Subject: Self-driving delivery cart for hospital wards

Hello,

Our porters spend much of the day carrying meals and medicine between beds. We want a self-driving cart for this, about 400 a year. It should find its own way along corridors and between beds, notice people and furniture on every side, and show its state from all round.

It carries four stacking crates, 400 x 300 x 220 mm, with a 372 x 272 mm base and a 355 x 255 mm foot 6 mm deep, loaded to 10 kg each. Staff must be able to take any crate without moving another, and every crate bottom should be 550 to 1,200 mm above the floor. We may fit other equipment later, so the driving base must carry 200 kg in all, including whatever holds the crates.

The cart may be at most 650 mm wide, 1,000 mm long and 1,550 mm high, and 110 kg empty. It must turn on the spot in a 1.2 m aisle and drive at 0.9 m/s or more. Our doors have square sills of up to 20 mm. Ramps are 1:12, and it must climb and park on them fully loaded. From full speed on a level floor it must brake within 0.5 m, also when somebody presses an emergency stop, which a standing adult must reach.

It should run for 10 hours of stop-and-go ward work on 24 V, drawing no more than 550 W at rated drive load. It should charge itself at a dock, or by cable. Staff must be able to push it aside when it is switched off. Floors are indoor and dry; IP20 is enough.

Kind regards

**Design reasoning**

**What the wards ask of the drive**

The parts add up to about 98 kg. Rack and crates take about 27 kg of the 200 kg, so 173 kg of goods or equipment remains and the heaviest cart is 271 kg.

- Ramp 1:12: 271 x 9.81 x 0.083 = 221 N. With 1.5% rolling resistance, 261 N, or 8.1 N m at each of two 125 mm drive wheels.
- Parking there: 221 N x 0.0625 m / 2 = 6.9 N m a wheel.
- Sill: a 125 mm wheel meets a 20 mm edge 42.5 mm below its axle and 45.8 mm ahead.

**Four crates, one axle, six wheels**

| Choice | Taken | Alternative | Why it loses |
|---|---|---|---|
| Crates | two tiers of two, one behind the other | one layer, two by two | two bases span 572 mm; 4 mm of play and a 40 mm rail each side make 660, over 650 |
| | | one column of four | seats from 550 to 1,200 are 217 mm apart; a 214 mm crate above its seat can't be lifted out |
| Drive axle | under the middle, a caster near each corner | 300 mm behind the middle | the far corner sweeps about 780 mm, a 1.56 m circle |
| Wheel contact | rockers | sprung drive wheels | half of the full 2,660 N on them is 1,330 N; springs that strong lift the 961 N empty cart |
| Motors | upright | lying across | motor, brake and encoder are 134 mm long; from the arm's face they end 30 mm from the middle, before any gearbox, where the battery sits |

With the axle central, the 580 x 890 mm body with 60 mm corners sweeps 509 mm.

**Rockers that load the drive wheels**

Each swing arm turns on a 16 mm pin, 100 mm behind the axle and 205 mm ahead of the rear caster's swivel. The pins carry 305/405 = 75% of the body, and the drive wheels take 205/305 = 67% of that. They therefore hold about half the weight at any centred payload, with no spring.

A drive wheel on a 20 mm sill asks for about 6 degrees and a rear caster for 3.4. Rubber buffers end the travel at 6.5 and 4 degrees. The rear caster hangs on an 8 mm steel shoe that rises through an opening in the main plate.

**Torque, brakes and wheel bearings**

A 200 W motor gives 0.64 x 18 x 0.9 = 10.4 N m at the wheel, against 8.1 on the ramp. Held to 9 of its 10 A, as the power limit asks, it still gives 9.3. Peak is 20 N m, and the gearbox is rated for 25. At 3,000 rpm the wheel turns at 167 rpm, or 1.09 m/s.

The spring-applied brake holds 0.8 x 18 = 14.4 N m, against 6.9. Both brakes give 461 N, which stops 271 kg from 1.09 m/s in 0.35 m.

A loaded drive wheel carries about 690 N. Its two 6203 bearings are 23 mm apart and the tread's middle is 26.5 mm outside the outer one. That bearing sees 690 x 49.5/23 = 1.5 kN, plus 0.6 x 690 x 62.5/23 = 1.1 kN when the wheel scrubs sideways. Off a sill I expect up to 3.8 kN, still to be tested; the static rating is 4.75 kN.

**A steel spine under plastic covers**

A 5 mm main plate lies 155 mm above the floor. A folded keel below it holds the battery low between the drives, and 2 mm walls above it enclose the electronics. Two folded beams carry four steel deck mounts, so the rack's load bypasses the plastic shell. At 200 kg each mount takes 490 N only 28 mm from a wall.

The covers hang on shoulder screws in 8 mm holes. The 1 mm of play round each 6 mm shoulder lets the ABS grow with heat.

**Crates within reach**

Seats are at 566 and 912 mm, low enough to make the cart harder to tip. A crate's foot drops into a bay in the shelf, and its base sits between 40 mm side rails. A lower crate must rise 46 mm to clear rail and foot; there are 126 mm above it. It then leaves sideways. Top rails run only across the front and rear, so upper crates lift straight out.

**How the pieces are made at 400 a year**

| Pieces | Material | Process | What it asks of the shape |
|---|---|---|---|
| Plate, keel, walls, ribs, steel brackets | S235 | laser, brake, powder coat; chassis pieces welded first | constant thickness, inside radius equal to it; pivot bores finished after welding |
| Swing arms | 6061-T6 | milled, anodised | one outline, bores from the sides |
| Caster shoes | S355 | laser, tapped | flat, usable either way up |
| Wheel shafts, pivot pins | C45 | turned; shaft journals ground | keyways milled |
| Hubs, treads | 6061-T6, TPU | turned and broached; moulded on | a rib keys the tread |
| Covers, top shell | ABS | vacuum formed, routed | draft, rounded edges |
| Diffusers | PC | extruded | one section |
| Camera carrier, bezel | PETG | printed | flat base |
| Posts, rails | 6063-T6 | extruded, sawn, drilled | 8 mm slots |
| Deck plate; shelves, stop box bracket | 6061-T6; 5052-H32 | laser; bracket also bent | flat sheet |
| Cover spacers; deck mounts; pivot bushes | S235; 11SMnPb30; phosphor bronze | turned | round, from bar |
| Pad carrier; charging pads | acetal; brass | laser; pads drilled | flat |

Casters, gearmotors, brakes, encoders, battery, sensors, computer, controllers, switchgear, crates and corner brackets are bought.

**Seeing, stopping and charging**

Two safety scanners at opposite corners see 270 degrees each through the slot round the body. Two depth cameras look up and outward from the nose, and four ultrasonic sensors cover the ends. Light strips run along all four sides.

A stop button stands on each top rail and ends at 1,220 mm; the rear one alone would be 825 mm from the nose, too far to reach. The two are wired in series. With the scanners they feed a safety controller, which opens two contactors in series and drops the brakes.

The battery holds 24 V x 40 Ah = 960 Wh. Two pads under the nose and a socket at the rear left corner charge it through diodes, so neither is live from the battery. A key switch at the same corner frees the brakes while the cart is off.

**Cables past moving arms**

Battery wires are 6 mm² and motor wires 2.5 mm², with slack where the arms rock. Looms are tied to the walls, a deck beam and the keel, and pass the main plate in grommets. The stop cable plugs in at deck level and climbs the rear left post. A second one runs under the upper shelf and joins the two stop boxes.

**Building and servicing it**

Weld and coat the chassis, then fit pads, scanners and panel switches. Build each drive unit on the bench, lift it in from below, pin it and bolt on the casters. Electronics, battery and looms follow, then sensors, covers, lights and top shell. The rack is built on its deck plate and bolted down with four M8 screws.

The service corner's cover pulls off by hand. Battery and fuses need rack and shell removed; I accept that to keep the battery low.

**Check against the brief**

| Target | Verdict |
|---|---|
| 400 a year | not shown yet: the processes suit it, but the hours for about 8 carts a week are still to be worked out |
| 650 x 1,000 x 1,550 mm | met: 580 x 890 x 1,220; 607 wide with the casters turned outward |
| 110 kg empty | met: about 98 kg |
| 1.2 m aisle | met: 1.02 m circle |
| Four crates, 10 kg each, taken singly | met: lower ones need 46 of the 126 mm above them, upper ones are open above |
| Crate bottoms 550 to 1,200 mm | met: 566 and 912, feet 6 mm lower at 560 and 906 |
| 200 kg on the base | met on floor and ramp with a centred load: casters carry about 33 of 150 kg each, wheel bearings 2.6 of 4.75 kN, deck beams under 25 of 235 MPa; how far off centre a load may sit is still to be worked out; see sills |
| 0.9 m/s | met: 1.09 |
| Climb and park on 1:12 | met: 8.1 of 9.3 N m with the motor limit; 6.9 of 14.4 |
| 20 mm sills | missed in part |
| Brake within 0.5 m | to be tested: 0.35 m leaves 0.14 s for reaction; if that is too short, top speed must drop towards 0.9 m/s, where 0.24 m leaves 0.29 s |
| Stop within reach | met: one on each top rail, 65 mm in from the nose and from the rear |
| 24 V, 550 W | to be tested: the converter gives 4 A and, at about 90% efficiency, takes 4.4, so with the motors at their full 10 A all loads would take (20 + 4.4 A) x 24 V = 586 W; the controller therefore holds each motor's continuous current to 9 A: (18 + 4.4) x 24 = 538 W, still to be measured, with 9.3 N m left for the ramp and the 20 A peak kept for sills |
| 10 hours | to be tested: needs an average below 96 W; I estimate 86. Aged to 80%, the battery allows only 77, so it needs 45 Ah or a charge during the shift |
| Dock and cable charging | cable met; dock missed so far: the cart has its pads, but the dock's contacts, its guide for the nose and its supply are still to be designed |
| Pushed when off | missed in part: only while the battery has charge and the disconnect switch is on |
| Finds its way, notices people and furniture | finding its way to be tested; noticing missed in part: above the scan plane, about 0.2 m up, only the nose has cameras, so the sides and rear need them too |
| Shows its state all round | met: lights on four sides |
| IP20 | missed so far: gaps of 15 mm before and behind each motor and 19 mm over each caster shoe exceed 12.5 mm; they need flexible seals that let the arms rock |

Weak spots:

- **Sills.** From a standstill the edge asks for friction of 45.8/42.5 = 1.08, so a creeping drive wheel spins. I expect the ward load to cross both ways at 0.3 m/s, but the full load to stall in reverse. I ask the buyer whether 1:12 wedges may lie at the sills; if not, it needs larger drive wheels and stronger gearmotors, to be tried on a sill first: even 200 mm wheels ask for friction of 60/80 = 0.75.
- **Tipping.** Empty, with its casters trailing, the cart tips at about 961 x 203/1,070 = 182 N sideways on the top rail. With the tiers 70 and 170 mm higher it would be 961 x 203/1,240 = 157 N. A push test must show whether the wheels must also stand wider.
- **Downhill.** Fully loaded on 1:12, braking takes about 0.67 m. At full speed I set the scanners' stop field to 1.2 m ahead of the cart. Less 0.1 m for their error, that leaves 0.43 m, or 0.39 s, for scanners, controller and brakes to react. A stop on the ramp must prove it.
- **Range.** Driving without a stop gives about 6 hours.
- **Flat battery.** The brakes then stay on until a charger is plugged in. Both need a hand release that springs back when let go, worked by cable from the service corner. Still to be worked out are brakes with a lever, cables that let the arms rock, and room for the handle.

The model that follows has no hand release, no dock, no seals at the arms, no side or rear cameras and no change for the sills yet. Next:

1. Work out and test the hand release, and test tipping and the stops on the level and downhill; the cart's release waits for all of these.
2. Get the answer on sills; the drive units wait for it.
3. Measure the draw with the motors held to 9 A, which holds up nothing.
4. Design the dock; until then the cart charges by cable.
5. Add the seals and cameras, also before release.

design.py (build123d, millimetres) builds the pieces and their assembly, and ends with product, the parts list, where each made piece names the folder of its shop programs. Its other words: bodies: what moves as one, the first standing still; joins: how the copies of a body hold; joints: a tree, each at 0 in the pose drawn; stops: copies that meet at the end of a range; couples: gears, screws, belts and cables; rolls: how it runs on the floor; order: each copy with the way it comes from, and how far; show: about six seconds of the product at work; along: threaded on before the wire is fixed; carries: the load of its use; yearly: how many are made in a year; spec: the ratings, loads, sizes and flows of such a product; drives: what moves each axis; tools: tool points with their payload; unit: two parts of one bought reducer or screw; harnesses: wires and cables with their ends, holds and runs, cut to length; tolerances: datums, sizes and fits that matter, by piece. Part 1 of 4:

FILE: design.py
import math
from functools import cache

from build123d import *


# Ward delivery robot: a differential-drive base under a rack of four crates. The nose points to -y; the robot's left is +x.
SIDES = (1, -1)  # left, right
CORNERS = ((1, -1), (-1, -1), (1, 1), (-1, 1))  # front left, front right, rear left, rear right
PX, NX, PY, NY, PZ, NZ = (1, 0, 0), (-1, 0, 0), (0, 1, 0), (0, -1, 0), (0, 0, 1), (0, 0, -1)
UP = (Align.CENTER, Align.CENTER, Align.MIN)
DOWN = (Align.CENTER, Align.CENTER, Align.MAX)
TURNS = (Rot(0, 0, 0), Rot(0, 0, 180))  # much of the base repeats after half a turn

# Covers
BODY_X, BODY_Y, BODY_TOP, BELLY, CORNER_R = 290, 445, 352, 50, 60
SHELL_Z, SHOULDER_Z, SHOULDER_IN, SHELL_WALL, DRAFT = 225, 318, 36, 3.5, 3
PILLAR_X, PILLAR_Y, PANEL_IN, PANEL_RAMP = 178, 333, 7, 24
LEDGE_Z, APRON_Z, COVER_WALL, COVER_DEPTH, COVER_IN, SEAM = 178, 136, 3, 70, 3, 1.5
NOSE_FOOT, NOSE_TOP, SKIRT_FOOT, SKIRT_TOP = 98, 136, 178, 230
RECESS_Z, RECESS_FOOT, RECESS_TOP, RECESS_DEPTH = (67, 168), 80, 108, 8
END_COVER_Y, SIDE_COVER_X = BODY_Y - COVER_IN - COVER_DEPTH, BODY_X - COVER_IN - COVER_DEPTH
END_COVER = (BODY_X - COVER_IN, NOSE_FOOT, NOSE_TOP)
SIDE_COVER = (END_COVER_Y - SEAM, SKIRT_FOOT, SKIRT_TOP)
CAMERA_X, CAMERA_Z, CAMERA_LEAN, CAMERA, CAMERA_WINDOW = 68, 130, 12, (20, 52, 16), (26, 60, 9)
CAMERA_TILT, CAMERA_TOE, CAMERA_HOLES = 18, 12, 28  # with its lean each looks 15 degrees up and 16 outward, and sees to 55 up
SONAR_X, SONAR_Z, SONAR_D, SONAR_HOLE = 50, 88, 18, 20
BEZEL_T, BEZEL_SCREWS = 2.4, ((0, 84), (0, 150))
HATCH_HALF, HATCH_TOP = 70, 308  # opening of the charging corner
WHEEL_NOTCH, FORK_NOTCH, FORK_NOTCH_Y = (150, 32), (160, 46), 302  # length and depth, in the side cover's underside; the casters' notches run out at its ends
TYRE_NOTCH, TYRE_NOTCH_Z = (100, 10, 10), APRON_Z + 2  # length, width and depth, in the rear cover's underside, where the casters rise with the rockers
COVER_HOLE, COVER_BOSS, BOSS_SPIGOT = 8, 18, (10, 3)  # 1 mm of play round each screw's shoulder, for the covers' growth with heat
STAY_OUT, STAY_END, END_STAYS, SIDE_STAYS = 21, 32, (-66, 66), (-144, 144)  # screws under the skirts

# Lights
LIGHT_SCREW = 13  # from the waist to the cover screws
END_SCREWS, SIDE_SCREWS = (-120, 0, 120), (-204, -68, 68, 204)
END_LIGHT, SIDE_LIGHT = (-205, 172), (-327, 360)
DIFFUSER, DIFFUSER_T = [(4, 1), (23, 1), (23, 18), (58, 18), (72, 13), (72, -3)], 2

# Chassis
THIN, BEAM_T, THICK, PLATE_T, LUG_T = 2, 3, 4, 5, 6
PLATE_X, PLATE_Y, PLATE_Z = 266, 398, 155
FLOOR = PLATE_Z + PLATE_T
KEEL_X, KEEL_Y, OUTRIGGER_Y, ARCH_Z = 95, 374, 130, 122
BRACKET_PLAY = 0.4  # on each side of a bent and coated bracket
WAIST_X, WAIST_Y, WAIST_TOP, DIAGONAL, WALL_Y = 215, 370, 320, 44, 288
MOUNT_X, MOUNT_Y, MOUNT_D, SPIGOT_D, CUSHION_T = 185, 262, 32, 20, 2
MOUNT_H = BODY_TOP - WAIST_TOP
MOUNT_SHOULDER = MOUNT_H - SHELL_WALL - CUSHION_T
MOUNTS = [(a * MOUNT_X, b * MOUNT_Y) for a, b in CORNERS]
BEAM = (50, 25)
LOOM_Z, WALL_TIES, BEAM_TIES, KEEL_TIE_Z = 272, (-190, -65, 65, 190), (-85, 0, 85), 100
TIE_POSTS, TIE_POST_H, TIE_MOUNT_H = (((40, 142), PX), ((-100, 142), PX), ((-10, -268), PX), ((-150, -268), PY), ((128, 292), PX), ((112, 256), PX), ((-105, 254), PX)), 58, 5  # place, way of the cable
KEEL_HOLES, KEEL_HOLE_D = ((25, -325), (0, 254)), 36
LIGHT_HOLE_Z, LIGHT_HOLE_D = 188, 20

# Running gear
AXLE_Z, TRACK, WHEEL_W = 62.5, 445, 32
CASTER_X, CASTER_Y, CASTER_H, TRAIL, CASTER_PLATE, CASTER_HOLES = 203, 305, 147, 38, (105, 80, 4), (80, 60)
CASTERS = [(a * CASTER_X, b * CASTER_Y) for a, b in CORNERS]
CASTER_BOLTS = [(x + a * CASTER_HOLES[0] / 2, y + b * CASTER_HOLES[1] / 2) for x, y in CASTERS for a, b in CORNERS]
FRONT_BOLTS, REAR_BOLTS = CASTER_BOLTS[:8], CASTER_BOLTS[8:]

# Drive units. Each swing arm is a rocker, with the drive wheel ahead of its pivot and the rear caster behind,
# so the drive wheels carry just over half of the weight at any payload. Places on the arm count from the axle
ARM_X, ARM_W, PIVOT, PIVOT_R = 184, 40, (100, 7.5), 21
SWING = (-6.5, 4)  # a drive wheel on a 20 mm sill asks for -6.1 degrees, a caster on it for 3.4
PIN_D, BUSH_D, BUSH_L, BUSH_FLANGE, BUSH_FLANGE_D, LUG_GAP = 16, 20, 16, 1.7, 26, ARM_W + 4
PIN_L, PIN_THREAD, PIN_HEAD = LUG_GAP + 2 * LUG_T + 0.8, 18, (24, 6, 21)
BUSH_SEAT, PIN_SHANK, KEEPER_AT = BUSH_D + 0.04, PIN_D - 0.07, 15  # the bushes close 0.03 when pressed; a screw head beside a flat keeps the pin from turning
BEARING, SPACER_L, LIP_D, SEAT_DEPTH = (17, 40, 12), 11, 34, 38
SEAT_BORE = BEARING[1] + 0.01  # H7: the standing outer rings slide in
SHOE_T, SHOE_Y, SHOE_NECK, SHOE_TAP = PLATE_Z - CASTER_H, (176, 228), 207, (14, 18)  # where the shoe and its wide part begin
SHOE_SCREWS = [(ARM_X + a * 10, y) for y in (188, 232) for a in SIDES]
SHOE_PLAY, SHOE_LEAD, SHOE_ROOM = 4, 10, 14  # free beside it, ahead of it and above the main plate
BUFFER_Y, BUFFER, BUFFER_R = (-56, 262), (25, 10, 15), 4  # over the arm's nose, over the shoe
NOSE_BUFFERS, SHOE_BUFFERS = ([(a * ARM_X, y) for a in SIDES] for y in BUFFER_Y)
GEAR_W, GEAR_TOP, RATIO, MOTOR_D, MOTOR_L, MOTOR_HOLES, ENCODER_HOLES = 62, 98, 18, 70, 84, 56, 56
GEAR_X = ARM_X - ARM_W / 2 - GEAR_W / 2
GEAR_SCREWS, GEAR_SCREW_SINK = [(a * 29, z) for a in SIDES for z in (-2, 38)], 10
HUB_D, HUB_L, HUB_BOSS, HUB_DISH, HUB_HOLES = 110, 31.5, (30, 3), 94, (6, 18, 33)
HUB_RIB = (114, 10)  # keys the tread sideways
HUB_X = TRACK / 2 - WHEEL_W / 2 - HUB_BOSS[1]
SHAFT_X = ARM_X - ARM_W / 2 + SEAT_DEPTH - 2 * BEARING[2] - SPACER_L  # the shaft's shoulder
SHAFT_OUT, SHAFT_IN, SHAFT_COLLAR, STUB_D, SHAFT_TAP = 67.5, 56, (21.5, 4), 14, 14
KEY, KEYWAY_DEPTH, KEY_AT = (5, 22), 3, (53, -32)  # DIN 6885 A 5 x 5 x 22

# Battery and charging pads
BATTERY, MAT_T, STRAP_Y, STRAP_SCREW = (160, 264, 130), 3, 85, 108
STRAP_PAD = (120, 20, 3.5)  # 5 mm foam, squeezed
BATTERY_Z = BELLY + 2 * THIN + MAT_T
PAD, PAD_X, PAD_Y, PAD_SCREWS, CARRIER, CARRIER_SCREWS = (28, 70, 5), 30, -285, 44, (150, 104, 6), (128, 80)

# Scanners and the service corner
SCANNER_OUT, SCANNER_W, SCANNER_Z = 14, 102, (181, 228, 314)
SCANNER_SCREWS, SCANNER_EARS, SCANNER_PLUG_Z = [(a * 28, z) for a in SIDES for z in (246, 298)], (248, 296), 272
EAR_OUT = -24
SERVICE = {"Disconnect switch": (-19, 258), "Power button": (24, 207), "Charging socket": (22, 258), "Brake release switch": (-24, 207)}
MAGNET, MAGNET_X, MAGNET_Z, WEB_T = (10, 3), 22, (300, 231), 10
PEG, PEG_SHANK, PEG_X = (10, 25, 10), (5, 9), (-10, 0)  # across, long, taper; the upper one is off centre, so the cover fits one way up
SENSOR_BACK, CAMERA_BASE, CAMERA_BASE_SCREWS = 30, (120, 26, 4), [(a * 28, 124) for a in SIDES]
SENSOR_Y = END_COVER_Y + COVER_DEPTH - RECESS_DEPTH - SENSOR_BACK  # face of the sensor brackets
SENSOR_SCREWS = [(a * KEEL_X, 12 - KEEL_Y, z) for a in SIDES for z in (112, 138)]

# Electronics on the main plate: middle, size, and screw pattern
UNITS = {
    "Computer": ((122, -198), (115, 111, 50), (131, 50)),
    "Router": ((-88, -318), (100, 76, 28), (116, 40)),
    "Speaker": ((168, -92), (50, 50, 34), (66, 30)),
    "Motor controller": ((-28, 188), (140, 80, 32), (156, 60)),
    "Converter": ((-164, 112), (56, 84, 36), (72, 60)),
}
UNIT_SCREWS = [(x + a * u / 2, y + b * v / 2) for (x, y), _, (u, v) in UNITS.values() for a, b in CORNERS]
BOARD_AT, BOARD, BOARD_HOLES, BOARD_LIFT = (-92, -188), (160, 90, 1.6), [(x, y) for x in (-75, 0, 75) for y in (-40, 40)], 10
BOARD_SOCKETS = {"J1": (-60, 34), "J2": (-16, -34), "J3": (-31, -34), "J4": (-38, 34), "J5": (-54, -34), "J6": (40, 34), "J7": (22, -34), "J8": (-15, 34), "J9": (16, 34), "J10": (58, -29)}
BOARD_SCREWS = [(BOARD_AT[0] + x, BOARD_AT[1] + y) for x, y in BOARD_HOLES]
RAILS = {"Long rail": ((-15, 320), 256), "Short rail": ((101, 186), 88)}  # EN 60715 top hat, 35 x 7.5
RAIL_STOPS = (("Long rail", -135.5), ("Long rail", 106), ("Short rail", 60), ("Short rail", 141))
RAIL_SCREWS = [(x + a * (length / 2 - 15), y) for (x, y), length in RAILS.values() for a in SIDES]
RAIL_UNITS = {  # rail, places along it, size
    "Contactor": ("Long rail", (-62, -110), (45, 72, 68)),
    "Safety fuse": ("Long rail", (-36,), (6.2, 66, 56)),
    "Distribution block": ("Long rail", (-18,), (28, 80, 46)),
    "Fuse block": ("Long rail", (14,), (28, 80, 46)),
    "Charge relay": ("Long rail", (44,), (22, 78, 64)),
    "Charge diode": ("Long rail", (70,), (28, 84, 64)),
    "Main fuse": ("Long rail", (94,), (18, 84, 60)),
    "Brake terminal": ("Short rail", (66,), (6, 70, 56)),
    "Safety controller": ("Short rail", (104,), (68, 90, 70)),
}

# Rack
RACK_X, RACK_Y, RACK_TOP, PROFILE, TOP_RAIL_H, DECK_T = 230, 400, 1070, 40, 60, 6
POST_X, POST_Y, DECK_Z = RACK_X - PROFILE / 2, RACK_Y - PROFILE / 2, BODY_TOP + DECK_T
POSTS = [(a * POST_X, b * POST_Y) for a, b in CORNERS]
POST_L, SIDE_RAIL_L, CROSS_RAIL_L = RACK_TOP - TOP_RAIL_H - DECK_Z, 2 * (RACK_Y - PROFILE), 2 * (RACK_X - PROFILE)
SLOT = [(4.1, 0), (4.1, 2.5), (10, 2.5), (10, 8.4), (5.4, 13)]  # half of the 8 mm slot: across, deep
CORE_D, CORE_TAP, ACCESS_D = 6.8, 22, 15
SEATS, SHELF_T, SHELF_Y, SHELF_EAR = (566, 912), 3, 332, 25
SHELF_SCREWS = [(a * POST_X, y) for a in SIDES for y in (-285, -95, 95, 285)] + [(a * 90, 0) for a in SIDES]
GUSSET, GUSSET_T, GUSSET_HOLES = (38, 55, 36), 5, (24, 38)
CRATE, CRATE_Y, CRATE_BASE, CRATE_FOOT, CRATE_BAND, CRATE_WALL = (400, 300, 220), 185, (372, 272), (355, 255, 6), 50, 2.5
CRATE_RIBS = (70, 116), (172,)
AERIALS, AERIAL_L, STOP_SOCKET = ((112, -MOUNT_Y), (143, -MOUNT_Y)), 200, (157, -122)
AERIAL_HOLE, STOP_HOLE, SEAL_WALL = 18, 21, 3  # the deck's sealing grommets are squeezed by 0.5
STOP_SOCKET_Z = DECK_Z - 14  # its mouth is level with the deck, where fingers reach the coupling ring
STOP_BOX, STOP_LIFT, STOP_FEET, STOP_SCREWS, STOP_X, RESET_X = (108, 68, 64), 34, 76, 60, -14, 26


def slope(degrees):
    return math.tan(math.radians(degrees))


def at(point, z=PZ, x=None):
    """The place of a piece whose own z points along z."""
    return Plane(point, x_dir=x, z_dir=z).location


def corner_plane(a, b, out=0):
    """Upright plane across a corner of the waist: z points outward along the diagonal, y is the height."""
    way = Vector(a, b, 0).normalized()
    return Plane(Vector(a * WAIST_X, b * WAIST_Y, 0) + way * out, x_dir=(-way.Y, way.X, 0), z_dir=way)


def outline(corners):
    """A polygon from (x, y) or (x, y, radius) corners."""
    with BuildSketch() as sketch:
        with BuildLine():
            Polyline(*[c[:2] for c in corners], close=True)
        make_face()
        for x, y, radius in (c for c in corners if len(c) == 3):
            fillet(sketch.vertices().sort_by_distance((x, y, 0))[0], radius)
    return sketch.sketch


def folded(line, t):
    """The section of a sheet bent along its middle line, with an inside radius of one thickness."""
    points = [Vector(p) for p in line]
    ways = [(q - p).normalized() for p, q in zip(points, points[1:])]
    edges = {1: [], -1: []}
    for p, before, after in zip(points, ways[:1] + ways, ways + ways[-1:]):
        mitre = Vector(0, 0, 1).cross(before + after) * (t / 2 / (1 + before.dot(after)))
        turn = before.cross(after).Z
        for side, edge in edges.items():
            q = p + mitre * side
            edge.append((q.X, q.Y) if abs(turn) < 1e-6 else (q.X, q.Y, t if turn * side > 0 else 2 * t))
    return outline(edges[-1] + edges[1][::-1])


def swung(x, y, degrees):
    """Where a point of the arm lies once the arm has rocked so far."""
    return tuple(Vector(PIVOT) + (Vector(x, y) - Vector(PIVOT)).rotate(Axis.Z, degrees))[:2]


def mirrored(half):
    return half + [(-c[0], *c[1:]) for c in reversed(half)]


# ---------------------------------------------------------------- covers

END_PLANE, SIDE_PLANE = Plane.XZ.offset(END_COVER_Y).location, Plane.YZ.offset(SIDE_COVER_X).location
SCANNER_WALL, SERVICE_WALL = corner_plane(1, -1, -DIAGONAL).location, corner_plane(1, 1, -DIAGONAL).location
COVER_TRIM = Plane((0, LEDGE_Z, 0), x_dir=PX, z_dir=(0, slope(DRAFT), 1))  # square to the pull, which leans so that the level ledge has draft
CAMERAS = [Location((a * CAMERA_X, CAMERA_Z), -a * CAMERA_LEAN) for a in SIDES]
SONARS = [(a * SONAR_X, SONAR_Z) for a in SIDES]
SKIRT = at((0, BELLY + COVER_WALL, 0), (0, 1, -slope(2 * DRAFT)), NX)  # inside of a lower cover's underside: y runs outward, z up
DECK_HOLES = [(p, AERIAL_HOLE) for p in AERIALS] + [(STOP_SOCKET, STOP_HOLE)]
SHELL_HOLES = [(p, SPIGOT_D + 2) for p in MOUNTS] + [(p, d + 6) for p, d in DECK_HOLES]
SIDE_NOTCHES = [(0, *WHEEL_NOTCH)] + [(a * FORK_NOTCH_Y, *FORK_NOTCH) for a in SIDES]
NOTCH_R = 10


@cache
def shell_form(wall=0):
    """The top shell as a solid; with a wall, the room inside it."""
    x, y = BODY_X - wall, BODY_Y - wall
    shift = wall * math.tan(math.atan(PANEL_IN / PANEL_RAMP) / 2)
    px, py = PILLAR_X + shift, PILLAR_Y + shift
    half = mirrored([(x - PANEL_IN, py - PANEL_RAMP), (x, py), (x, y, CORNER_R - wall), (px, y), (px - PANEL_RAMP, y - PANEL_IN)])
    plan = outline(half + [(-c[0], -c[1], *c[2:]) for c in half])
    lean, rise = (SHOULDER_Z - SHELL_Z) * slope(DRAFT), BODY_TOP - SHOULDER_Z
    with BuildPart() as form:
        extrude(Plane.XY.offset(SHELL_Z) * plan, BODY_TOP - SHELL_Z - wall)
        draft(form.faces().filter_by(lambda f: abs(f.normal_at().Z) < 0.1), Plane.XY.offset(SHELL_Z), DRAFT)
        # One sloping shoulder all round, which meets the proud corners lower than the panels
        for z, inset in ((SHOULDER_Z - 3 * rise, -3 * SHOULDER_IN), (BODY_TOP, SHOULDER_IN)):
            inset += lean + wall * math.hypot(rise, SHOULDER_IN) / rise
            with BuildSketch(Plane.XY.offset(z)):
                RectangleRounded(2 * (BODY_X - inset), 2 * (BODY_Y - inset), CORNER_R - inset)
        loft(ruled=True, mode=Mode.INTERSECT)
        fillet(form.edges().group_by(Axis.Z)[-1], 14 - wall)
        fillet(form.edges().filter_by(lambda e: e.bounding_box().min.Z > SHOULDER_Z - 5 and e.bounding_box().max.Z < SHOULDER_Z + 10), 14 - wall)
    return form.part


@cache
def cover_form(half, foot, top, wall=0, rounded=False, recess=False):
    """A lower cover as a solid, face up: x along it, y the height, z outward. With a wall, the room inside it."""
    flank = wall * math.tan(math.atan2(APRON_Z - BELLY, top - foot) / 2)
    face = outline(mirrored([(foot - flank, BELLY + wall), (top - flank, APRON_Z + wall), (half + 20, APRON_Z + wall), (half + 20, LEDGE_Z - wall)]))
    mouth = recess_outline(wall / math.cos(math.radians(30)))
    plan = Plane.XZ * outline(mirrored([(half - wall, 0), (half - wall - (COVER_DEPTH - wall) * slope(DRAFT), COVER_DEPTH - wall, CORNER_R - 2 * COVER_IN - wall)]))
    with BuildPart() as form:
        extrude(face, COVER_DEPTH - wall)
        draft(form.faces().filter_by(lambda f: f.normal_at().Y < 0.1 and abs(f.normal_at().Z) < 0.1), Plane.XY, 2 * DRAFT)
        fillet(form.edges().filter_by(lambda e: e.bounding_box().size.Z > 1 and abs(e.center().X) < foot + 1), 20 - wall)
        fillet(form.edges().filter_by(lambda e: e.bounding_box().size.Z > 1 and abs(abs(e.center().X) - top) < 8), 34 + wall)
        if rounded:
            extrude(plan, -LEDGE_Z - 1, mode=Mode.INTERSECT)
        front = form.faces().filter_by(lambda f: abs(f.normal_at().Y) < 1e-3 and f.normal_at().Z > (-0.5 if rounded else 0.5))
        fillet([e for f in front for e in f.edges() if e.center().Z > 1 and sum(e in g.edges() for g in front) == 1], 8 - wall)
        if recess:
            with BuildPart(mode=Mode.SUBTRACT) as pocket:
                extrude(Plane.XY.offset(COVER_DEPTH) * mouth, -RECESS_DEPTH - wall)
                draft(pocket.faces().filter_by(lambda f: abs(f.normal_at().Z) < 0.1), Plane.XY.offset(COVER_DEPTH), -30)
            if not wall:
                fillet(form.faces().sort_by(Axis.Z)[-1].inner_wires()[0].edges(), COVER_WALL)
    return form.part


def recess_outline(more):
    low, high = RECESS_Z
    with BuildSketch() as mouth:
        Polygon(*mirrored([(RECESS_FOOT, low), (RECESS_TOP, high)]), align=None)
        fillet(mouth.vertices(), 14)
        if more:
            offset(amount=more)
    return mouth.sketch


def under_skirt(places, below):
    """Facing down, so far below the inside of the skirt."""
    return [SKIRT * at((x, STAY_OUT, -below), NZ, PX) for x in places]


def hatch_outline(gap):
    half, top = HATCH_HALF - gap, HATCH_TOP - gap
    return outline(mirrored([(half, SHELL_Z - 10), (half, top)]))


def make_top_shell():
    hatch = SERVICE_WALL * hatch_outline(0)
    with BuildPart() as shell:
        add(shell_form())
        add(shell_form(SHELL_WALL), mode=Mode.SUBTRACT)
        for (x, y), d in SHELL_HOLES:
            with Locations((x, y, BODY_TOP)):
                Hole(d / 2, 2 * SHELL_WALL)
        extrude(hatch, 140, mode=Mode.SUBTRACT)
    return shell.part


def make_corner_cover():
    """Pulls off the service corner; y is the height, z points outward from the wall"""
    hatch, to_wall = hatch_outline(1), SERVICE_WALL.inverse()
    with BuildPart() as cover:
        add(to_wall * shell_form())
        add(to_wall * shell_form(SHELL_WALL), mode=Mode.SUBTRACT)
        extrude(hatch, 140, mode=Mode.INTERSECT)
    return cover.part


def web_outline(z):
    middle = DIAGONAL + math.hypot(BODY_X - CORNER_R - WAIST_X, BODY_Y - CORNER_R - WAIST_Y)
    r = CORNER_R - SHELL_WALL - (z + WEB_T / 2 - SHELL_Z) * slope(DRAFT)
    with BuildSketch() as plan:
        with Locations((0, middle)):
            Circle(r)
        with Locations((0, MAGNET[1])):
            Rectangle(2 * r, middle - MAGNET[1], align=(Align.CENTER, Align.MIN))
        Rectangle(2 * MAGNET_X + 16, 400, mode=Mode.INTERSECT)
        with Locations((0, (middle + r) / 2)):
            RectangleRounded(2 * MAGNET_X, middle + r - 26, 8, mode=Mode.SUBTRACT)
    return plan.sketch


def cover_web(z, peg_x):
    """Glued into the corner cover; its peg locates it and its magnets hold on the steel wall. y runs outward from that wall"""
    plan = web_outline(z)
    with BuildPart() as web:
        extrude(plan, WEB_T / 2, both=True)
        with Locations(at((peg_x, MAGNET[1], 0), NY)):
            Hole(PEG_SHANK[0] / 2, 12)
    return web.part


def make_upper_cover_web():
    return cover_web(MAGNET_Z[0], PEG_X[0])


def make_lower_cover_web():
    return cover_web(MAGNET_Z[1], PEG_X[1])


def make_cover_peg():
    """Glued into a web; it finds its hole in the wall before the magnets draw"""
    across, length, taper = PEG
    with BuildPart() as peg:
        Cylinder(across / 2, length - taper, align=DOWN)
        with Locations((0, 0, taper - length)):
            Cone(1, across / 2, taper, align=DOWN)
        Cylinder(PEG_SHANK[0] / 2 - 0.05, PEG_SHANK[1], align=UP)
        chamfer(peg.edges().group_by(Axis.Z)[-1], 0.5)
    return peg.part


def end_cover(front):
    with BuildPart() as cover:
        add(cover_form(*END_COVER, 0, True, front))
        add(cover_form(*END_COVER, COVER_WALL, True, front), mode=Mode.SUBTRACT)
        split(bisect_by=COVER_TRIM)
        with BuildSketch(Plane.XY.offset(COVER_DEPTH)):
            with Locations(SONARS):
                Circle(SONAR_HOLE / 2)
            if front:
                with Locations(CAMERAS):
                    RectangleRounded(*CAMERA_WINDOW)
                with Locations(*BEZEL_SCREWS):
                    Circle(2.25)
        extrude(amount=-RECESS_DEPTH - COVER_WALL - 1, mode=Mode.SUBTRACT)
        if not front:
            with BuildSketch():
                with Locations([(a * CASTER_X, TYRE_NOTCH_Z) for a in SIDES]):
                    SlotOverall(*TYRE_NOTCH[:2])
            extrude(amount=TYRE_NOTCH[2], mode=Mode.SUBTRACT)
        with Locations([at((x, LEDGE_Z, WAIST_Y + LIGHT_SCREW - END_COVER_Y), PY) for x in END_SCREWS] + under_skirt(END_STAYS, COVER_WALL)):
            Hole(COVER_HOLE / 2, 2 * COVER_WALL)
    return cover.part


def make_front_cover():
    return end_cover(True)


def make_rear_cover():
    return end_cover(False)  # the front cover's shape without the recess


def make_side_cover():
    with BuildPart() as cover:
        add(cover_form(*SIDE_COVER))
        add(cover_form(*SIDE_COVER, COVER_WALL), mode=Mode.SUBTRACT)
        split(bisect_by=COVER_TRIM)
        Box(2 * SIDE_COVER[0], 400, 200, mode=Mode.INTERSECT)
        with BuildSketch(Plane.XZ):
            for x, length, depth in SIDE_NOTCHES:
                with Locations((x, 0)):
                    RectangleRounded(length, 2 * depth, NOTCH_R)
        extrude(amount=-PLATE_Z, mode=Mode.SUBTRACT)
        with Locations([at((x, LEDGE_Z, WAIST_X + LIGHT_SCREW - SIDE_COVER_X), PY) for x in SIDE_SCREWS] + under_skirt(SIDE_STAYS, COVER_WALL)):
            Hole(COVER_HOLE / 2, 2 * COVER_WALL)
    return cover.part


def make_sensor_bezel():
    plan = recess_outline(-RECESS_DEPTH * slope(30) - 1)
    with BuildPart() as bezel:
        extrude(plan, BEZEL_T)
        with BuildSketch():  # raised rims round the cameras and ultrasonic sensors
            with Locations(CAMERAS):
                RectangleRounded(CAMERA_WINDOW[0] + 3, CAMERA_WINDOW[1] + 3, CAMERA_WINDOW[2] + 1.5)
        extrude(amount=BEZEL_T + 1)
        with BuildSketch():
            with Locations(SONARS):
                Circle(SONAR_HOLE / 2 + 2.5)
        extrude(amount=BEZEL_T + 2)
        with BuildSketch():
            with Locations(CAMERAS):
                RectangleRounded(*CAMERA_WINDOW)
            with Locations(SONARS):
                Circle(SONAR_HOLE / 2)
            with Locations(*BEZEL_SCREWS):
                Circle(2.4)
        extrude(amount=5, mode=Mode.SUBTRACT)
    return bezel.part


def diffuser(span, screws):
    """x runs along the ledge, -y outward from the waist."""
    section = Plane((span[1], 0, 0), x_dir=NY, z_dir=NX) * folded(DIFFUSER, DIFFUSER_T)
    with BuildPart() as strip:
        extrude(section, span[1] - span[0])
        with Locations([(x, -LIGHT_SCREW, DIFFUSER_T) for x in screws]):
            Hole(COVER_HOLE / 2, DIFFUSER_T)
    return strip.part


def make_end_diffuser():
    return diffuser(END_LIGHT, END_SCREWS)


def make_side_diffuser():
    return diffuser(SIDE_LIGHT, SIDE_SCREWS)


LED_Y, LED_Z = -DIFFUSER[1][0] - DIFFUSER_T / 2, 8.5


def light_strip(span):
    length = span[1] - span[0] - 10
    with BuildPart() as strip:
        with Locations(at((sum(span) / 2, LED_Y, LED_Z), NY, PX)):
            Box(length, 8, 1, align=UP)
            with GridLocations(33, 0, length // 33, 1):
                Box(5, 5, 2.5, align=UP)
            with Locations((5 - length / 2, 0)):
                Box(10, 12, 8, align=UP)
            with Locations((2.3 - length / 2, 0, 5)):  # JST PH socket
                Box(4.8, 10.2, 4.9, mode=Mode.SUBTRACT)
    return strip.part


# ---------------------------------------------------------------- chassis

COVER_SCREWS = [(s * x, -s * (WAIST_Y + LIGHT_SCREW)) for s in SIDES for x in END_SCREWS] + [(s * (WAIST_X + LIGHT_SCREW), s * y) for s in SIDES for y in SIDE_SCREWS]
STRAP_SCREWS = [(a * STRAP_SCREW, b * STRAP_Y) for a, b in CORNERS]
PLATE_TAPS = {
    3: BOARD_SCREWS,
    4: UNIT_SCREWS + RAIL_SCREWS + [place for place, _ in TIE_POSTS],
    5: STRAP_SCREWS,
}
SHOE_IN, SHOE_OUT, SHOE_END = CASTER_X - CASTER_PLATE[0] / 2, CASTER_X + CASTER_PLATE[0] / 2, CASTER_Y + CASTER_PLATE[1] / 2
WELL_X, WELL_Y, WELL_END = SHOE_IN - SHOE_PLAY, [y - SHOE_LEAD for y in SHOE_Y], SHOE_END + SHOE_PLAY  # the shoe rises through the main plate
STOP_Z = round(PLATE_Z + 0.2 + (BUFFER_Y[1] + BUFFER[0] / 2 - BUFFER_R - PIVOT[0]) * slope(SWING[1]) + BUFFER[1], 1)


def make_main_plate():
    neck = SHOE_NECK + SHOE_PLAY
    well = outline([(WELL_X, WELL_Y[0], 6), (neck, WELL_Y[0], 6), (neck, WELL_Y[1], 4), (PLATE_X + 1, WELL_Y[1]), (PLATE_X + 1, WELL_END), (WELL_X, WELL_END, 10)])
    wells = [well, mirror(well, Plane.YZ)]
    with BuildPart() as plate:
        with BuildSketch():
            RectangleRounded(2 * PLATE_X, 2 * PLATE_Y, 40)
            RectangleRounded(BATTERY[0] + 8, BATTERY[1] + 8, 6, mode=Mode.SUBTRACT)
            with Locations([(a * GEAR_X, 0) for a in SIDES]):
                RectangleRounded(MOTOR_D + 6, MOTOR_D + 30, 6, mode=Mode.SUBTRACT)
            with Locations(*KEEL_HOLES):
                Circle(KEEL_HOLE_D / 2, mode=Mode.SUBTRACT)
            with Locations(FRONT_BOLTS):
                Circle(4.5, mode=Mode.SUBTRACT)
            with Locations(NOSE_BUFFERS):
                Circle(3.3, mode=Mode.SUBTRACT)
            with Locations(COVER_SCREWS):
                Circle(BOSS_SPIGOT[0] / 2 + 0.15, mode=Mode.SUBTRACT)
            with Locations(UNITS["Speaker"][0]):  # the speaker sounds downward, into the open
                with GridLocations(13, 13, 3, 3):
                    Circle(4, mode=Mode.SUBTRACT)
            add(wells, mode=Mode.SUBTRACT)
            for d, places in PLATE_TAPS.items():
                with Locations(places):
                    Circle(d / 2, mode=Mode.SUBTRACT)
        extrude(amount=PLATE_T)
    return plate.part


def make_keel():
    x, high = KEEL_X - THIN / 2, PLATE_Z - BELLY
    section = Plane.XZ * folded([(-x, high), (-x, THIN / 2), (x, THIN / 2), (x, high)], THIN)
    with BuildPart() as keel:
        extrude(section, KEEL_Y, both=True)
        with BuildSketch():
            with Locations((0, PAD_Y)):
                RectangleRounded(2 * PAD_X + PAD[0] + 14, PAD[1] + 14, 8)
                with GridLocations(*CARRIER_SCREWS, 2, 2):
                    Circle(2.75)
        extrude(amount=THIN, mode=Mode.SUBTRACT)
        with BuildSketch(Plane.YZ):
            with Locations([(b * y, z - BELLY) for _, y, z in SENSOR_SCREWS[:2] for b in SIDES]):
                Circle(3)
            with Locations([(y, KEEL_TIE_Z - BELLY + a * 7) for y in WALL_TIES for a in SIDES]):
                SlotOverall(10, 4)  # bridges for cable ties
        extrude(amount=KEEL_X, both=True, mode=Mode.SUBTRACT)
    return keel.part


def make_outrigger():
    """The arm passes through the arch of the rear ones; the outer leg carries a side stay."""
    wide, high, foot = PLATE_X - KEEL_X - 6, PLATE_Z - BELLY, SIDE_COVER_X + STAY_END - KEEL_X
    inner, outer = (ARM_X - KEEL_X - a * LUG_GAP / 2 for a in SIDES)
    leg = [(x, COVER_WALL + THICK / math.cos(math.radians(2 * DRAFT)) + (x + KEEL_X - SIDE_COVER_X) * slope(2 * DRAFT)) for x in (outer, foot)]
    plan = outline([(0, 8), (8, 0), (inner, 0), (inner, ARCH_Z - BELLY, 4), (outer, ARCH_Z - BELLY, 4), *leg, (wide, high), (8, high), (0, high - 8)])
    with BuildPart() as rib:
        extrude(plan, THICK / 2, both=True)
        with Locations((30, high / 2)):
            Hole(18)
    return rib.part


def make_side_stay():
    """Takes a screw under the side cover's skirt; y runs outward."""
    with BuildPart() as stay:
        with BuildSketch():
            RectangleRounded(32, STAY_END, 2, align=(Align.CENTER, Align.MIN))
        extrude(amount=THICK)
        with Locations((0, STAY_OUT)):
            Hole(2.5)
    return stay.part


END_STAY_HOLE = Pos(0, 0, COVER_WALL - THIN) * Rot(2 * DRAFT, 0, 0) * Pos(0, STAY_OUT, THICK)


def make_end_stay():
    """Lies on the keel's floor and takes a screw under an end cover; y runs outward."""
    tip = (END_STAY_HOLE * Pos(0, STAY_END - STAY_OUT - 2, -THICK / 2)).position
    knee = tip.Y - (tip.Z - THICK / 2) / slope(2 * DRAFT)
    section = Plane.YZ * folded([(-28, THICK / 2), (knee, THICK / 2), (tip.Y, tip.Z)], THICK)
    with BuildPart() as stay:
        extrude(section, 10, both=True)
        with Locations(END_STAY_HOLE):
            Hole(2.5)
    return stay.part


BOSS_H = LEDGE_Z - COVER_WALL - FLOOR


def make_cover_spacer():
    """Welded on the main plate; a lower cover lies on its whole face."""
    with BuildPart() as boss:
        Cylinder(COVER_BOSS / 2, BOSS_H, align=UP)
        Cylinder(BOSS_SPIGOT[0] / 2, BOSS_SPIGOT[1], align=DOWN)
        chamfer(boss.edges().group_by(Axis.Z)[0], 0.5)
        Hole(2.5)
    return boss.part


def make_caster_packer():
    """Sets a front caster level with the rear ones."""
    with BuildPart() as packer:
        with BuildSketch():
            RectangleRounded(*CASTER_PLATE[:2], 10)
            Circle(20, mode=Mode.SUBTRACT)
            with GridLocations(*CASTER_HOLES, 2, 2):
                Circle(4.5, mode=Mode.SUBTRACT)
        extrude(amount=SHOE_T)
    return packer.part


def make_pivot_lug():
    back, top = OUTRIGGER_Y - PIVOT[0], PLATE_Z - AXLE_Z - PIVOT[1]
    plan = outline([(-18, -18, 16), (back, -18, 4), (back, top - 8), (back - 8, top), (-26, top)])
    with BuildPart() as lug:
        extrude(plan, LUG_T / 2, both=True)
        Hole(PIN_D / 2)
        with Locations((0, KEEPER_AT)):
            Hole(2.5)
    return lug.part


def make_stop_bracket():
    """Bridges the shoe from the main plate to the side wall; its buffer ends the caster's rise. x runs outward."""
    leg = WELL_X - THICK - ARM_X
    section = Plane.XZ * folded([(leg, FLOOR - STOP_Z), (leg, THICK / 2), (WAIST_X - THIN - ARM_X, THICK / 2)], THICK)
    with BuildPart() as bracket:
        extrude(section, 22, both=True)
        Hole(3.3)
    return bracket.part


def make_side_wall():
    with BuildPart() as wall:
        with BuildSketch():
            Rectangle(2 * WALL_Y, WAIST_TOP - FLOOR, align=(Align.CENTER, Align.MIN))
            with Locations([(y, LOOM_Z - FLOOR + a * 7) for y in WALL_TIES for a in SIDES]):
                SlotOverall(10, 4, mode=Mode.SUBTRACT)  # bridges for cable ties
            with Locations((WALL_Y, 0)):  # over the shoe
                RectangleRounded(2 * (WALL_Y - WELL_Y[1]), 2 * SHOE_ROOM, 4, mode=Mode.SUBTRACT)
        extrude(amount=THIN / 2, both=True)
    return wall.part


def end_wall(service):
    """Drawn as the front wall: the scanner on its left diagonal, the lights' leads through its right one."""
    x, y = WAIST_X - THIN / 2, WAIST_Y - THIN / 2
    leg = (DIAGONAL + THIN / 2) * math.sqrt(2) - THIN
    section = Plane.XY.offset(FLOOR) * folded(mirrored([(x, -WALL_Y), (x, leg - y), (x - leg, -y)]), THIN)
    with BuildPart() as wall:
        extrude(section, WAIST_TOP - FLOOR)
        with BuildSketch(corner_plane(1, -1, -DIAGONAL)):
            with Locations(SCANNER_SCREWS):
                SlotOverall(9, 5.5, rotation=90)  # the scanner is levelled in these
            with Locations((0, SCANNER_PLUG_Z)):
                Circle(13)
        with BuildSketch(corner_plane(-1, -1, -DIAGONAL)):
            with Locations((0, LIGHT_HOLE_Z)):
                Circle(LIGHT_HOLE_D / 2)
            if service:
                with Locations(*SERVICE.values()):
                    Circle(22.3 / 2)  # IEC 60947-5-1 panel hole
                with Locations((PEG_X[0], MAGNET_Z[0])):
                    SlotOverall(PEG[0] + 2.5, PEG[0] + 0.6, rotation=90)
                with Locations((PEG_X[1], MAGNET_Z[1])):
                    Circle(PEG[0] / 2 + 0.3)
        with BuildSketch(Plane.XZ.offset(WAIST_Y)):
            with Locations((0, LOOM_Z)):
                with GridLocations(16, 0, 13, 1):
                    SlotOverall(60, 7, rotation=90)  # vents, behind the shell
        extrude(amount=-THIN, mode=Mode.SUBTRACT)
        if service:  # over the shoes
            for a in SIDES:
                with BuildSketch(corner_plane(a, -1, -DIAGONAL)):
                    with Locations((a * 34, FLOOR)):
                        RectangleRounded(100, 2 * SHOE_ROOM, 3)
            extrude(amount=-30, mode=Mode.SUBTRACT)
    return wall.part


def make_front_wall():
    return end_wall(False)


def make_rear_wall():
    return end_wall(True)


def make_deck_beam():
    y = (BEAM[0] - BEAM_T) / 2
    section = Plane.YZ * folded(mirrored([(y, -BEAM[1]), (y, -BEAM_T / 2)]), BEAM_T)
    with BuildPart() as beam:
        extrude(section, WAIST_X - THIN, both=True)
        with Locations([(a * MOUNT_X, 0) for a in SIDES]):
            Hole(4.5)
        with Locations([(x, 0) for x, _ in AERIALS]):
            Hole(3.3)  # SMA bulkhead socket
        with BuildSketch(Plane.XZ):
            with Locations([(x, 6 - BEAM[1]) for x in BEAM_TIES]):
                SlotOverall(10, 4)  # for cable ties
        extrude(amount=BEAM[0], both=True, mode=Mode.SUBTRACT)
    return beam.part


def make_socket_bracket():
    x = WAIST_X - THIN - STOP_SOCKET[0] - BEAM_T / 2
    section = Plane.XZ * folded([(-18, -BEAM_T / 2), (x, -BEAM_T / 2), (x, WAIST_TOP - STOP_SOCKET_Z - 30)], BEAM_T)
    with BuildPart() as bracket:
        extrude(section, 30, both=True)
        Hole(8.1)
    return bracket.part


def make_battery_tray():
    y = BATTERY[1] / 2 + 0.5 + THIN / 2
    section = Plane.YZ * folded(mirrored([(y, 32), (y, THIN / 2)]), THIN)
    with BuildPart() as tray:
        extrude(section, BATTERY[0] / 2 - 10, both=True)
    return tray.part


def make_battery_mat():
    with BuildPart() as mat:
        with BuildSketch():
            RectangleRounded(BATTERY[0] - 24, BATTERY[1] - 10, 6)
        extrude(amount=MAT_T)
    return mat.part


def make_battery_strap():
    x, top = BATTERY[0] / 2 + 0.5 + THIN / 2, BATTERY_Z + BATTERY[2] + STRAP_PAD[2] - FLOOR + THIN / 2
    section = Plane.XZ * folded(mirrored([(STRAP_SCREW + 10, THIN / 2), (x, THIN / 2), (x, top)]), THIN)
    with BuildPart() as strap:
        extrude(section, 12, both=True)
        with Locations([(a * STRAP_SCREW, 0) for a in SIDES]):
            Hole(3.2)
    return strap.part


def make_deck_mount():
    with BuildPart() as mount:
        Cylinder(MOUNT_D / 2, MOUNT_SHOULDER, align=UP)
        Cylinder(SPIGOT_D / 2, MOUNT_H, align=UP)
        chamfer(mount.edges().group_by(Axis.Z)[-1], 1)
        Hole(4)
    return mount.part


def make_scanner_bracket():
    """On the diagonal wall: y is the height, z points outward."""
    x, ear = (SCANNER_W + THIN) / 2 + BRACKET_PLAY, EAR_OUT + DIAGONAL
    section = Plane.XZ.offset(-SCANNER_PLUG_Z) * folded(mirrored([(x, ear + 12), (x, THIN / 2)]), THIN)
    with BuildPart() as bracket:
        extrude(section, 37, both=True)
        with Locations(SCANNER_SCREWS):
            Hole(3.2)
        with Locations((0, SCANNER_PLUG_Z)):
            Hole(13)
        with BuildSketch(Plane.YZ):
            with Locations((SCANNER_EARS[0], ear)):
                Circle(2.75)
            with Locations((SCANNER_EARS[1], ear)):
                SlotOverall(8, 5.5, rotation=90)  # sets the tilt of the scan plane
        extrude(amount=SCANNER_W, both=True, mode=Mode.SUBTRACT)
    return bracket.part


CAMERA_SEATS = [place * Pos(0, 0, SENSOR_BACK) * Rot(-CAMERA_TILT, 0, 0) * Rot(0, a * CAMERA_TOE, 0) * Pos(0, 0, -CAMERA[2]) for a, place in zip(SIDES, CAMERAS)]
CAMERA_SCREWS = [seat * at((0, a * CAMERA_HOLES / 2, -3), NZ) for seat in CAMERA_SEATS for a in SIDES]


def make_camera_carrier():
    """Two wedges on a bar, which aim the cameras; it lies on the front sensor bracket."""
    with BuildPart() as carrier:
        with BuildSketch(*CAMERA_SEATS):
            RectangleRounded(CAMERA[0], CAMERA_HOLES + 12, 8)
        extrude(amount=-SENSOR_BACK)
        split(bisect_by=Plane.XY)
        with BuildSketch():
            with Locations((0, CAMERA_BASE_SCREWS[0][1])):
                Rectangle(*CAMERA_BASE[:2])
            with Locations(CAMERA_BASE_SCREWS):
                Circle(2.4, mode=Mode.SUBTRACT)
        extrude(amount=CAMERA_BASE[2])
        with BuildSketch(*CAMERA_SEATS):  # for the USB-C plugs
            RectangleRounded(10, 16, 2)
        extrude(amount=-SENSOR_BACK, mode=Mode.SUBTRACT)
        with Locations(CAMERA_SCREWS):
            Hole(1.8)
            Cylinder(3.3, SENSOR_BACK, align=UP, mode=Mode.SUBTRACT)
    return carrier.part


def make_sensor_bracket():
    """Closes the keel: y is the height, z points outward from its face."""
    x, back = KEEL_X - 1.5 * THIN - BRACKET_PLAY, SENSOR_Y - KEEL_Y + 24
    section = Plane.XZ.offset(-125) * folded(mirrored([(x, -back), (x, -THIN / 2)]), THIN)
    face = outline(mirrored([(72, 70, 6), (x - 6, 100), (x - 6, 162, 6)]))
    with BuildPart() as bracket:
        extrude(section, 23, both=True)
        extrude(face, -THIN)
        with BuildSketch():
            with Locations(SONARS):
                Circle(SONAR_D / 2 + 0.25)
            with Locations(CAMERA_BASE_SCREWS):
                Circle(2.25)
            with Locations([place * Pos(-a * 7, -10) for a, place in zip(SIDES, CAMERAS)]):
                RectangleRounded(16, 22, 3)
        extrude(amount=-THIN, mode=Mode.SUBTRACT)
        with Locations([at((0, z, -y - SENSOR_Y), PX) for _, y, z in SENSOR_SCREWS[:2]]):
            Hole(3.2)
    return bracket.part


PAD_STUDS = [(a * PAD_X, b * PAD_SCREWS / 2) for a, b in CORNERS]


def make_pad_carrier():
    with BuildPart() as carrier:
        with BuildSketch():
            RectangleRounded(*CARRIER[:2], 8)
            with GridLocations(*CARRIER_SCREWS, 2, 2):
                Circle(3, mode=Mode.SUBTRACT)
            with Locations(PAD_STUDS):
                Circle(3, mode=Mode.SUBTRACT)
        extrude(amount=CARRIER[2])
    return carrier.part


def make_charging_pad():
    """Its contact face is z = 0."""
    with BuildPart() as pad:
        with BuildSketch():
            RectangleRounded(*PAD[:2], 8)
        extrude(amount=-PAD[2])
        with GridLocations(0, PAD_SCREWS, 1, 2):
            CounterSinkHole(2.75, 5.6, counter_sink_angle=90)
    return pad.part


def make_interface_board():
    with BuildPart() as board:
        with BuildSketch():
            Rectangle(*BOARD[:2])
            with Locations(BOARD_HOLES):
                Circle(1.6, mode=Mode.SUBTRACT)
        extrude(amount=BOARD[2])
    return board.part


# ---------------------------------------------------------------- drive units

TAIL = CASTER_H - AXLE_Z
NOSE = [swung(BUFFER_Y[0] + a * 15, PLATE_Z - BUFFER[1] - AXLE_Z, -SWING[0]) for a in SIDES]  # lies flat on its buffer
ARM_OUTLINE = [
    (-40, -12, 10), (-22, -26, 12), (22, -26, 12), (42, PIVOT[1] - PIVOT_R, 12), (PIVOT[0] + 18, PIVOT[1] - PIVOT_R, 20), (184, 46, 30), (250, 68, 3), (250, TAIL, 2),
    (SHOE_Y[0] - 4, TAIL, 6), (PIVOT[0] + 12, PIVOT[1] + PIVOT_R, 12), (54, PIVOT[1] + PIVOT_R, 12), (39, 48, 8), (-38, 48, 10), (*NOSE[0], 3), (*NOSE[1], 3), (-78, 48, 8), (-40, 18, 12),
]


def make_left_swing_arm():
    """The gearbox face is z = 0, the wheel side z = ARM_W; x runs aft from the axle, y up."""
    plan = outline(ARM_OUTLINE)
    with BuildPart() as arm:
        extrude(plan, ARM_W)
        chamfer(arm.edges().filter_by(Axis.Z, reverse=True), 0.5)
        with Locations(at((0, 0, 0), NZ)):
            CounterBoreHole(LIP_D / 2, SEAT_BORE / 2, SEAT_DEPTH)  # H7 seat of both 6203 bearings
        with Locations(PIVOT):
            Hole(BUSH_D / 2)
        mouths = arm.edges().filter_by(GeomType.CIRCLE).filter_by(lambda e: e.is_closed)
        chamfer(mouths.filter_by(lambda e: abs(e.arc_center.Z) < 0.1 or abs(e.radius - BUSH_D / 2) < 0.1), 0.5)
        with Locations([(x, y, ARM_W) for x, y in GEAR_SCREWS]):
            CounterBoreHole(3.3, 5.5, GEAR_SCREW_SINK)
        with Locations([at((y, TAIL, x - ARM_X + ARM_W / 2), PY) for x, y in SHOE_SCREWS]):
            CounterBoreHole(3.4, 4, *SHOE_TAP)
    return arm.part


def make_right_swing_arm():
    with BuildPart() as arm:
        add(make_left_swing_arm())
        mirror(about=Plane.YZ, mode=Mode.REPLACE)
    return arm.part


def make_caster_shoe():
    """Carries a rear caster on the arm's tail; turned over, it serves the right side."""
    plan = outline([(SHOE_IN, SHOE_Y[0], 6), (SHOE_NECK, SHOE_Y[0], 6), (SHOE_NECK, SHOE_Y[1], 8), (SHOE_OUT, SHOE_Y[1], 14), (SHOE_OUT, SHOE_END, 10), (SHOE_IN, SHOE_END, 10)])
    with BuildPart() as shoe:
        extrude(plan, SHOE_T / 2, both=True)
        with Locations(SHOE_SCREWS):
            Hole(4.5)
        with Locations(REAR_BOLTS[:4]):
            Hole(4)
        with Locations(CASTERS[2]):
            Hole(20)
    return shoe.part


def make_pivot_bush():
    with BuildPart() as bush:
        Cylinder(BUSH_SEAT / 2, BUSH_L, align=UP)  # pressed into the arm
        chamfer(bush.edges().group_by(Axis.Z)[-1], 0.5)
        Cylinder(BUSH_FLANGE_D / 2, BUSH_FLANGE, align=DOWN)
        Hole(PIN_D / 2)
    return bush.part


def make_pivot_pin():
    head_d, head_h, flats = PIN_HEAD
    with BuildPart() as pin:
        Cylinder(head_d / 2, head_h, align=DOWN)
        Box(head_d, flats, 2 * head_h, mode=Mode.INTERSECT)
        Cylinder(PIN_SHANK / 2, PIN_L, align=UP)
        chamfer(pin.edges().group_by(Axis.Z)[-1], 0.3)
        Cylinder(5, PIN_L + PIN_THREAD, align=UP)
        chamfer(pin.edges().group_by(Axis.Z)[-1], 1)
        with BuildSketch(Plane.XY.offset(PIN_L)):  # thread relief
            Circle(5)
            Circle(4, mode=Mode.SUBTRACT)
        extrude(amount=3, mode=Mode.SUBTRACT)
        with Locations((0, 0, PIN_L + PIN_THREAD)):  # centre hole
            Cone(0, 2 * slope(30), 2, align=DOWN, mode=Mode.SUBTRACT)
    return pin.part


SEAT_D, JOURNAL_L = BEARING[0] + 0.01, 2 * BEARING[2] + SPACER_L + 1  # ground, under both inner rings
SEAT_BAND, BUSH_BAND = (-0.009, 0.002), (-0.005, 0.016)  # ISO 286: 17 k6 on the shaft, 20 s7 on the bush


def make_wheel_shaft():
    """z = 0 is the shoulder behind the inner bearing; +z carries the wheel, -z goes into the gearbox."""
    with BuildPart() as shaft:
        Cylinder((BEARING[0] - 0.03) / 2, SHAFT_OUT, align=UP)
        Cylinder((STUB_D - 0.03) / 2, SHAFT_IN, align=DOWN)
        chamfer(shaft.edges().group_by(Axis.Z)[0] + shaft.edges().group_by(Axis.Z)[-1], 0.8)
        Cylinder(SEAT_D / 2, JOURNAL_L, align=UP)
        Cylinder(SHAFT_COLLAR[0] / 2, SHAFT_COLLAR[1], align=DOWN)
        for z, d in zip(KEY_AT, (BEARING[0], STUB_D)):
            with BuildSketch(Plane((d / 2 - KEYWAY_DEPTH, 0, z), x_dir=PZ, z_dir=PX)):
                SlotOverall(KEY[1], KEY[0])
        extrude(amount=KEY[0], mode=Mode.SUBTRACT)
        with Locations((0, 0, SHAFT_OUT)):
            CounterBoreHole(2.5, 3, SHAFT_TAP, SHAFT_TAP + 4)
    return shaft.part


def ring(outside, bore, length):
    with BuildPart() as part:
        Cylinder(outside / 2, length, align=UP)
        Hole(bore / 2)
    return part.part


SPACER = (22, BEARING[0] + 0.2, SPACER_L)
OUTER_SPACER = (BEARING[1] - 0.4, LIP_D, SPACER_L - 0.1)  # the shorter, so that the bearings aren't strained against each other
SUPPORT_RING = (24, BEARING[0] + 0.1, 1.5)
HUB_WASHER = (30, 6.6, 4)
CUSHION = (MOUNT_D, SPIGOT_D + 0.5, CUSHION_T)


def make_bearing_spacer():
    return ring(*SPACER)


def make_outer_spacer():
    return ring(*OUTER_SPACER)


def make_hub_washer():
    return ring(*HUB_WASHER)


KEYWAY_TOP = BEARING[0] / 2 + 2.3


def make_wheel_hub():
    boss_d, boss_h = HUB_BOSS
    count, hole_d, hole_r = HUB_HOLES
    with BuildPart() as hub:
        with Locations((0, 0, boss_h)):
            Cylinder(HUB_D / 2, WHEEL_W, align=UP)
        with Locations((0, 0, boss_h + WHEEL_W / 2)):
            Cylinder(HUB_RIB[0] / 2, HUB_RIB[1])
        Cylinder(boss_d / 2, boss_h, align=UP)
        with Locations((0, 0, boss_h + WHEEL_W)):
            CounterBoreHole(BEARING[0] / 2, HUB_DISH / 2, boss_h + WHEEL_W - HUB_L)
        chamfer(hub.edges().group_by(Axis.Z)[0].sort_by(SortBy.RADIUS)[0], 0.5)
        with PolarLocations(hole_r, count, 30):
            Hole(hole_d / 2)
        Box(KEYWAY_TOP, KEY[0], HUB_L, align=(Align.MIN, Align.CENTER, Align.MIN), mode=Mode.SUBTRACT)
    return hub.part


def make_wheel_tread():
    """Crowned polyurethane, moulded onto the primed hub; z = 0 is the wheel's middle."""
    w, shoulder = WHEEL_W / 2, AXLE_Z - 1.5
    with BuildPart() as tread:
        with BuildSketch(Plane.XZ) as section:
            with BuildLine():
                Polyline((shoulder, w), (HUB_D / 2, w), (HUB_D / 2, -w), (shoulder, -w))
                ThreePointArc((shoulder, -w), (AXLE_Z, 0), (shoulder, w))
            make_face()
            fillet(section.vertices().group_by(Axis.X)[-1], 2.5)
        revolve()
        Cylinder(HUB_RIB[0] / 2, HUB_RIB[1], mode=Mode.SUBTRACT)
    return tread.part

# ---------------------------------------------------------------- rack


@cache
def profile_section(high=PROFILE):
    """Slotted profile, 40 wide, with an 8 mm slot in each face."""
    x, y = PROFILE / 2, high / 2
    slot = outline(mirrored([(u, -deep) for u, deep in SLOT]))
    with BuildSketch() as section:
        RectangleRounded(PROFILE, high, 3)
        with Locations(Location((0, y), 0), Location((-x, 0), 90), Location((0, -y), 180), Location((x, 0), 270)):
            add(slot, mode=Mode.SUBTRACT)
        with GridLocations(30, y + 10, 2, 2):
            RectangleRounded(6, y - 14, 1, mode=Mode.SUBTRACT)
        if high > PROFILE:
            with GridLocations(0, 21, 1, 2):
                RectangleRounded(11, 7, 1, mode=Mode.SUBTRACT)
        Circle(CORE_D / 2, mode=Mode.SUBTRACT)
    return section.sketch


def tapped_profile(length):
    section = profile_section()
    with BuildPart() as bar:
        extrude(section, length)
        with Locations(at((0, 0, 0), NZ), at((0, 0, length))):
            Hole(4, CORE_TAP)
    return bar.part


def make_post():
    return tapped_profile(POST_L)


def make_cross_rail():
    return tapped_profile(CROSS_RAIL_L)


def make_side_rail():
    section = profile_section()
    with BuildPart() as rail:
        extrude(section, SIDE_RAIL_L / 2, both=True)
        with Locations(at((0, PROFILE / 2, 0), PY)):
            CounterBoreHole(4.5, ACCESS_D / 2, SLOT[-1][1])
    return rail.part


def make_top_rail():
    section = profile_section(TOP_RAIL_H)
    with BuildPart() as rail:
        extrude(section, RACK_X, both=True)
        with Locations([at((0, TOP_RAIL_H / 2, a * POST_X), PY) for a in SIDES]):
            CounterBoreHole(4.5, ACCESS_D / 2, SLOT[-1][1])
    return rail.part


FOOT_SCREWS = [(a * POST_X, b * (RACK_Y - PROFILE - GUSSET_HOLES[0])) for a, b in CORNERS]
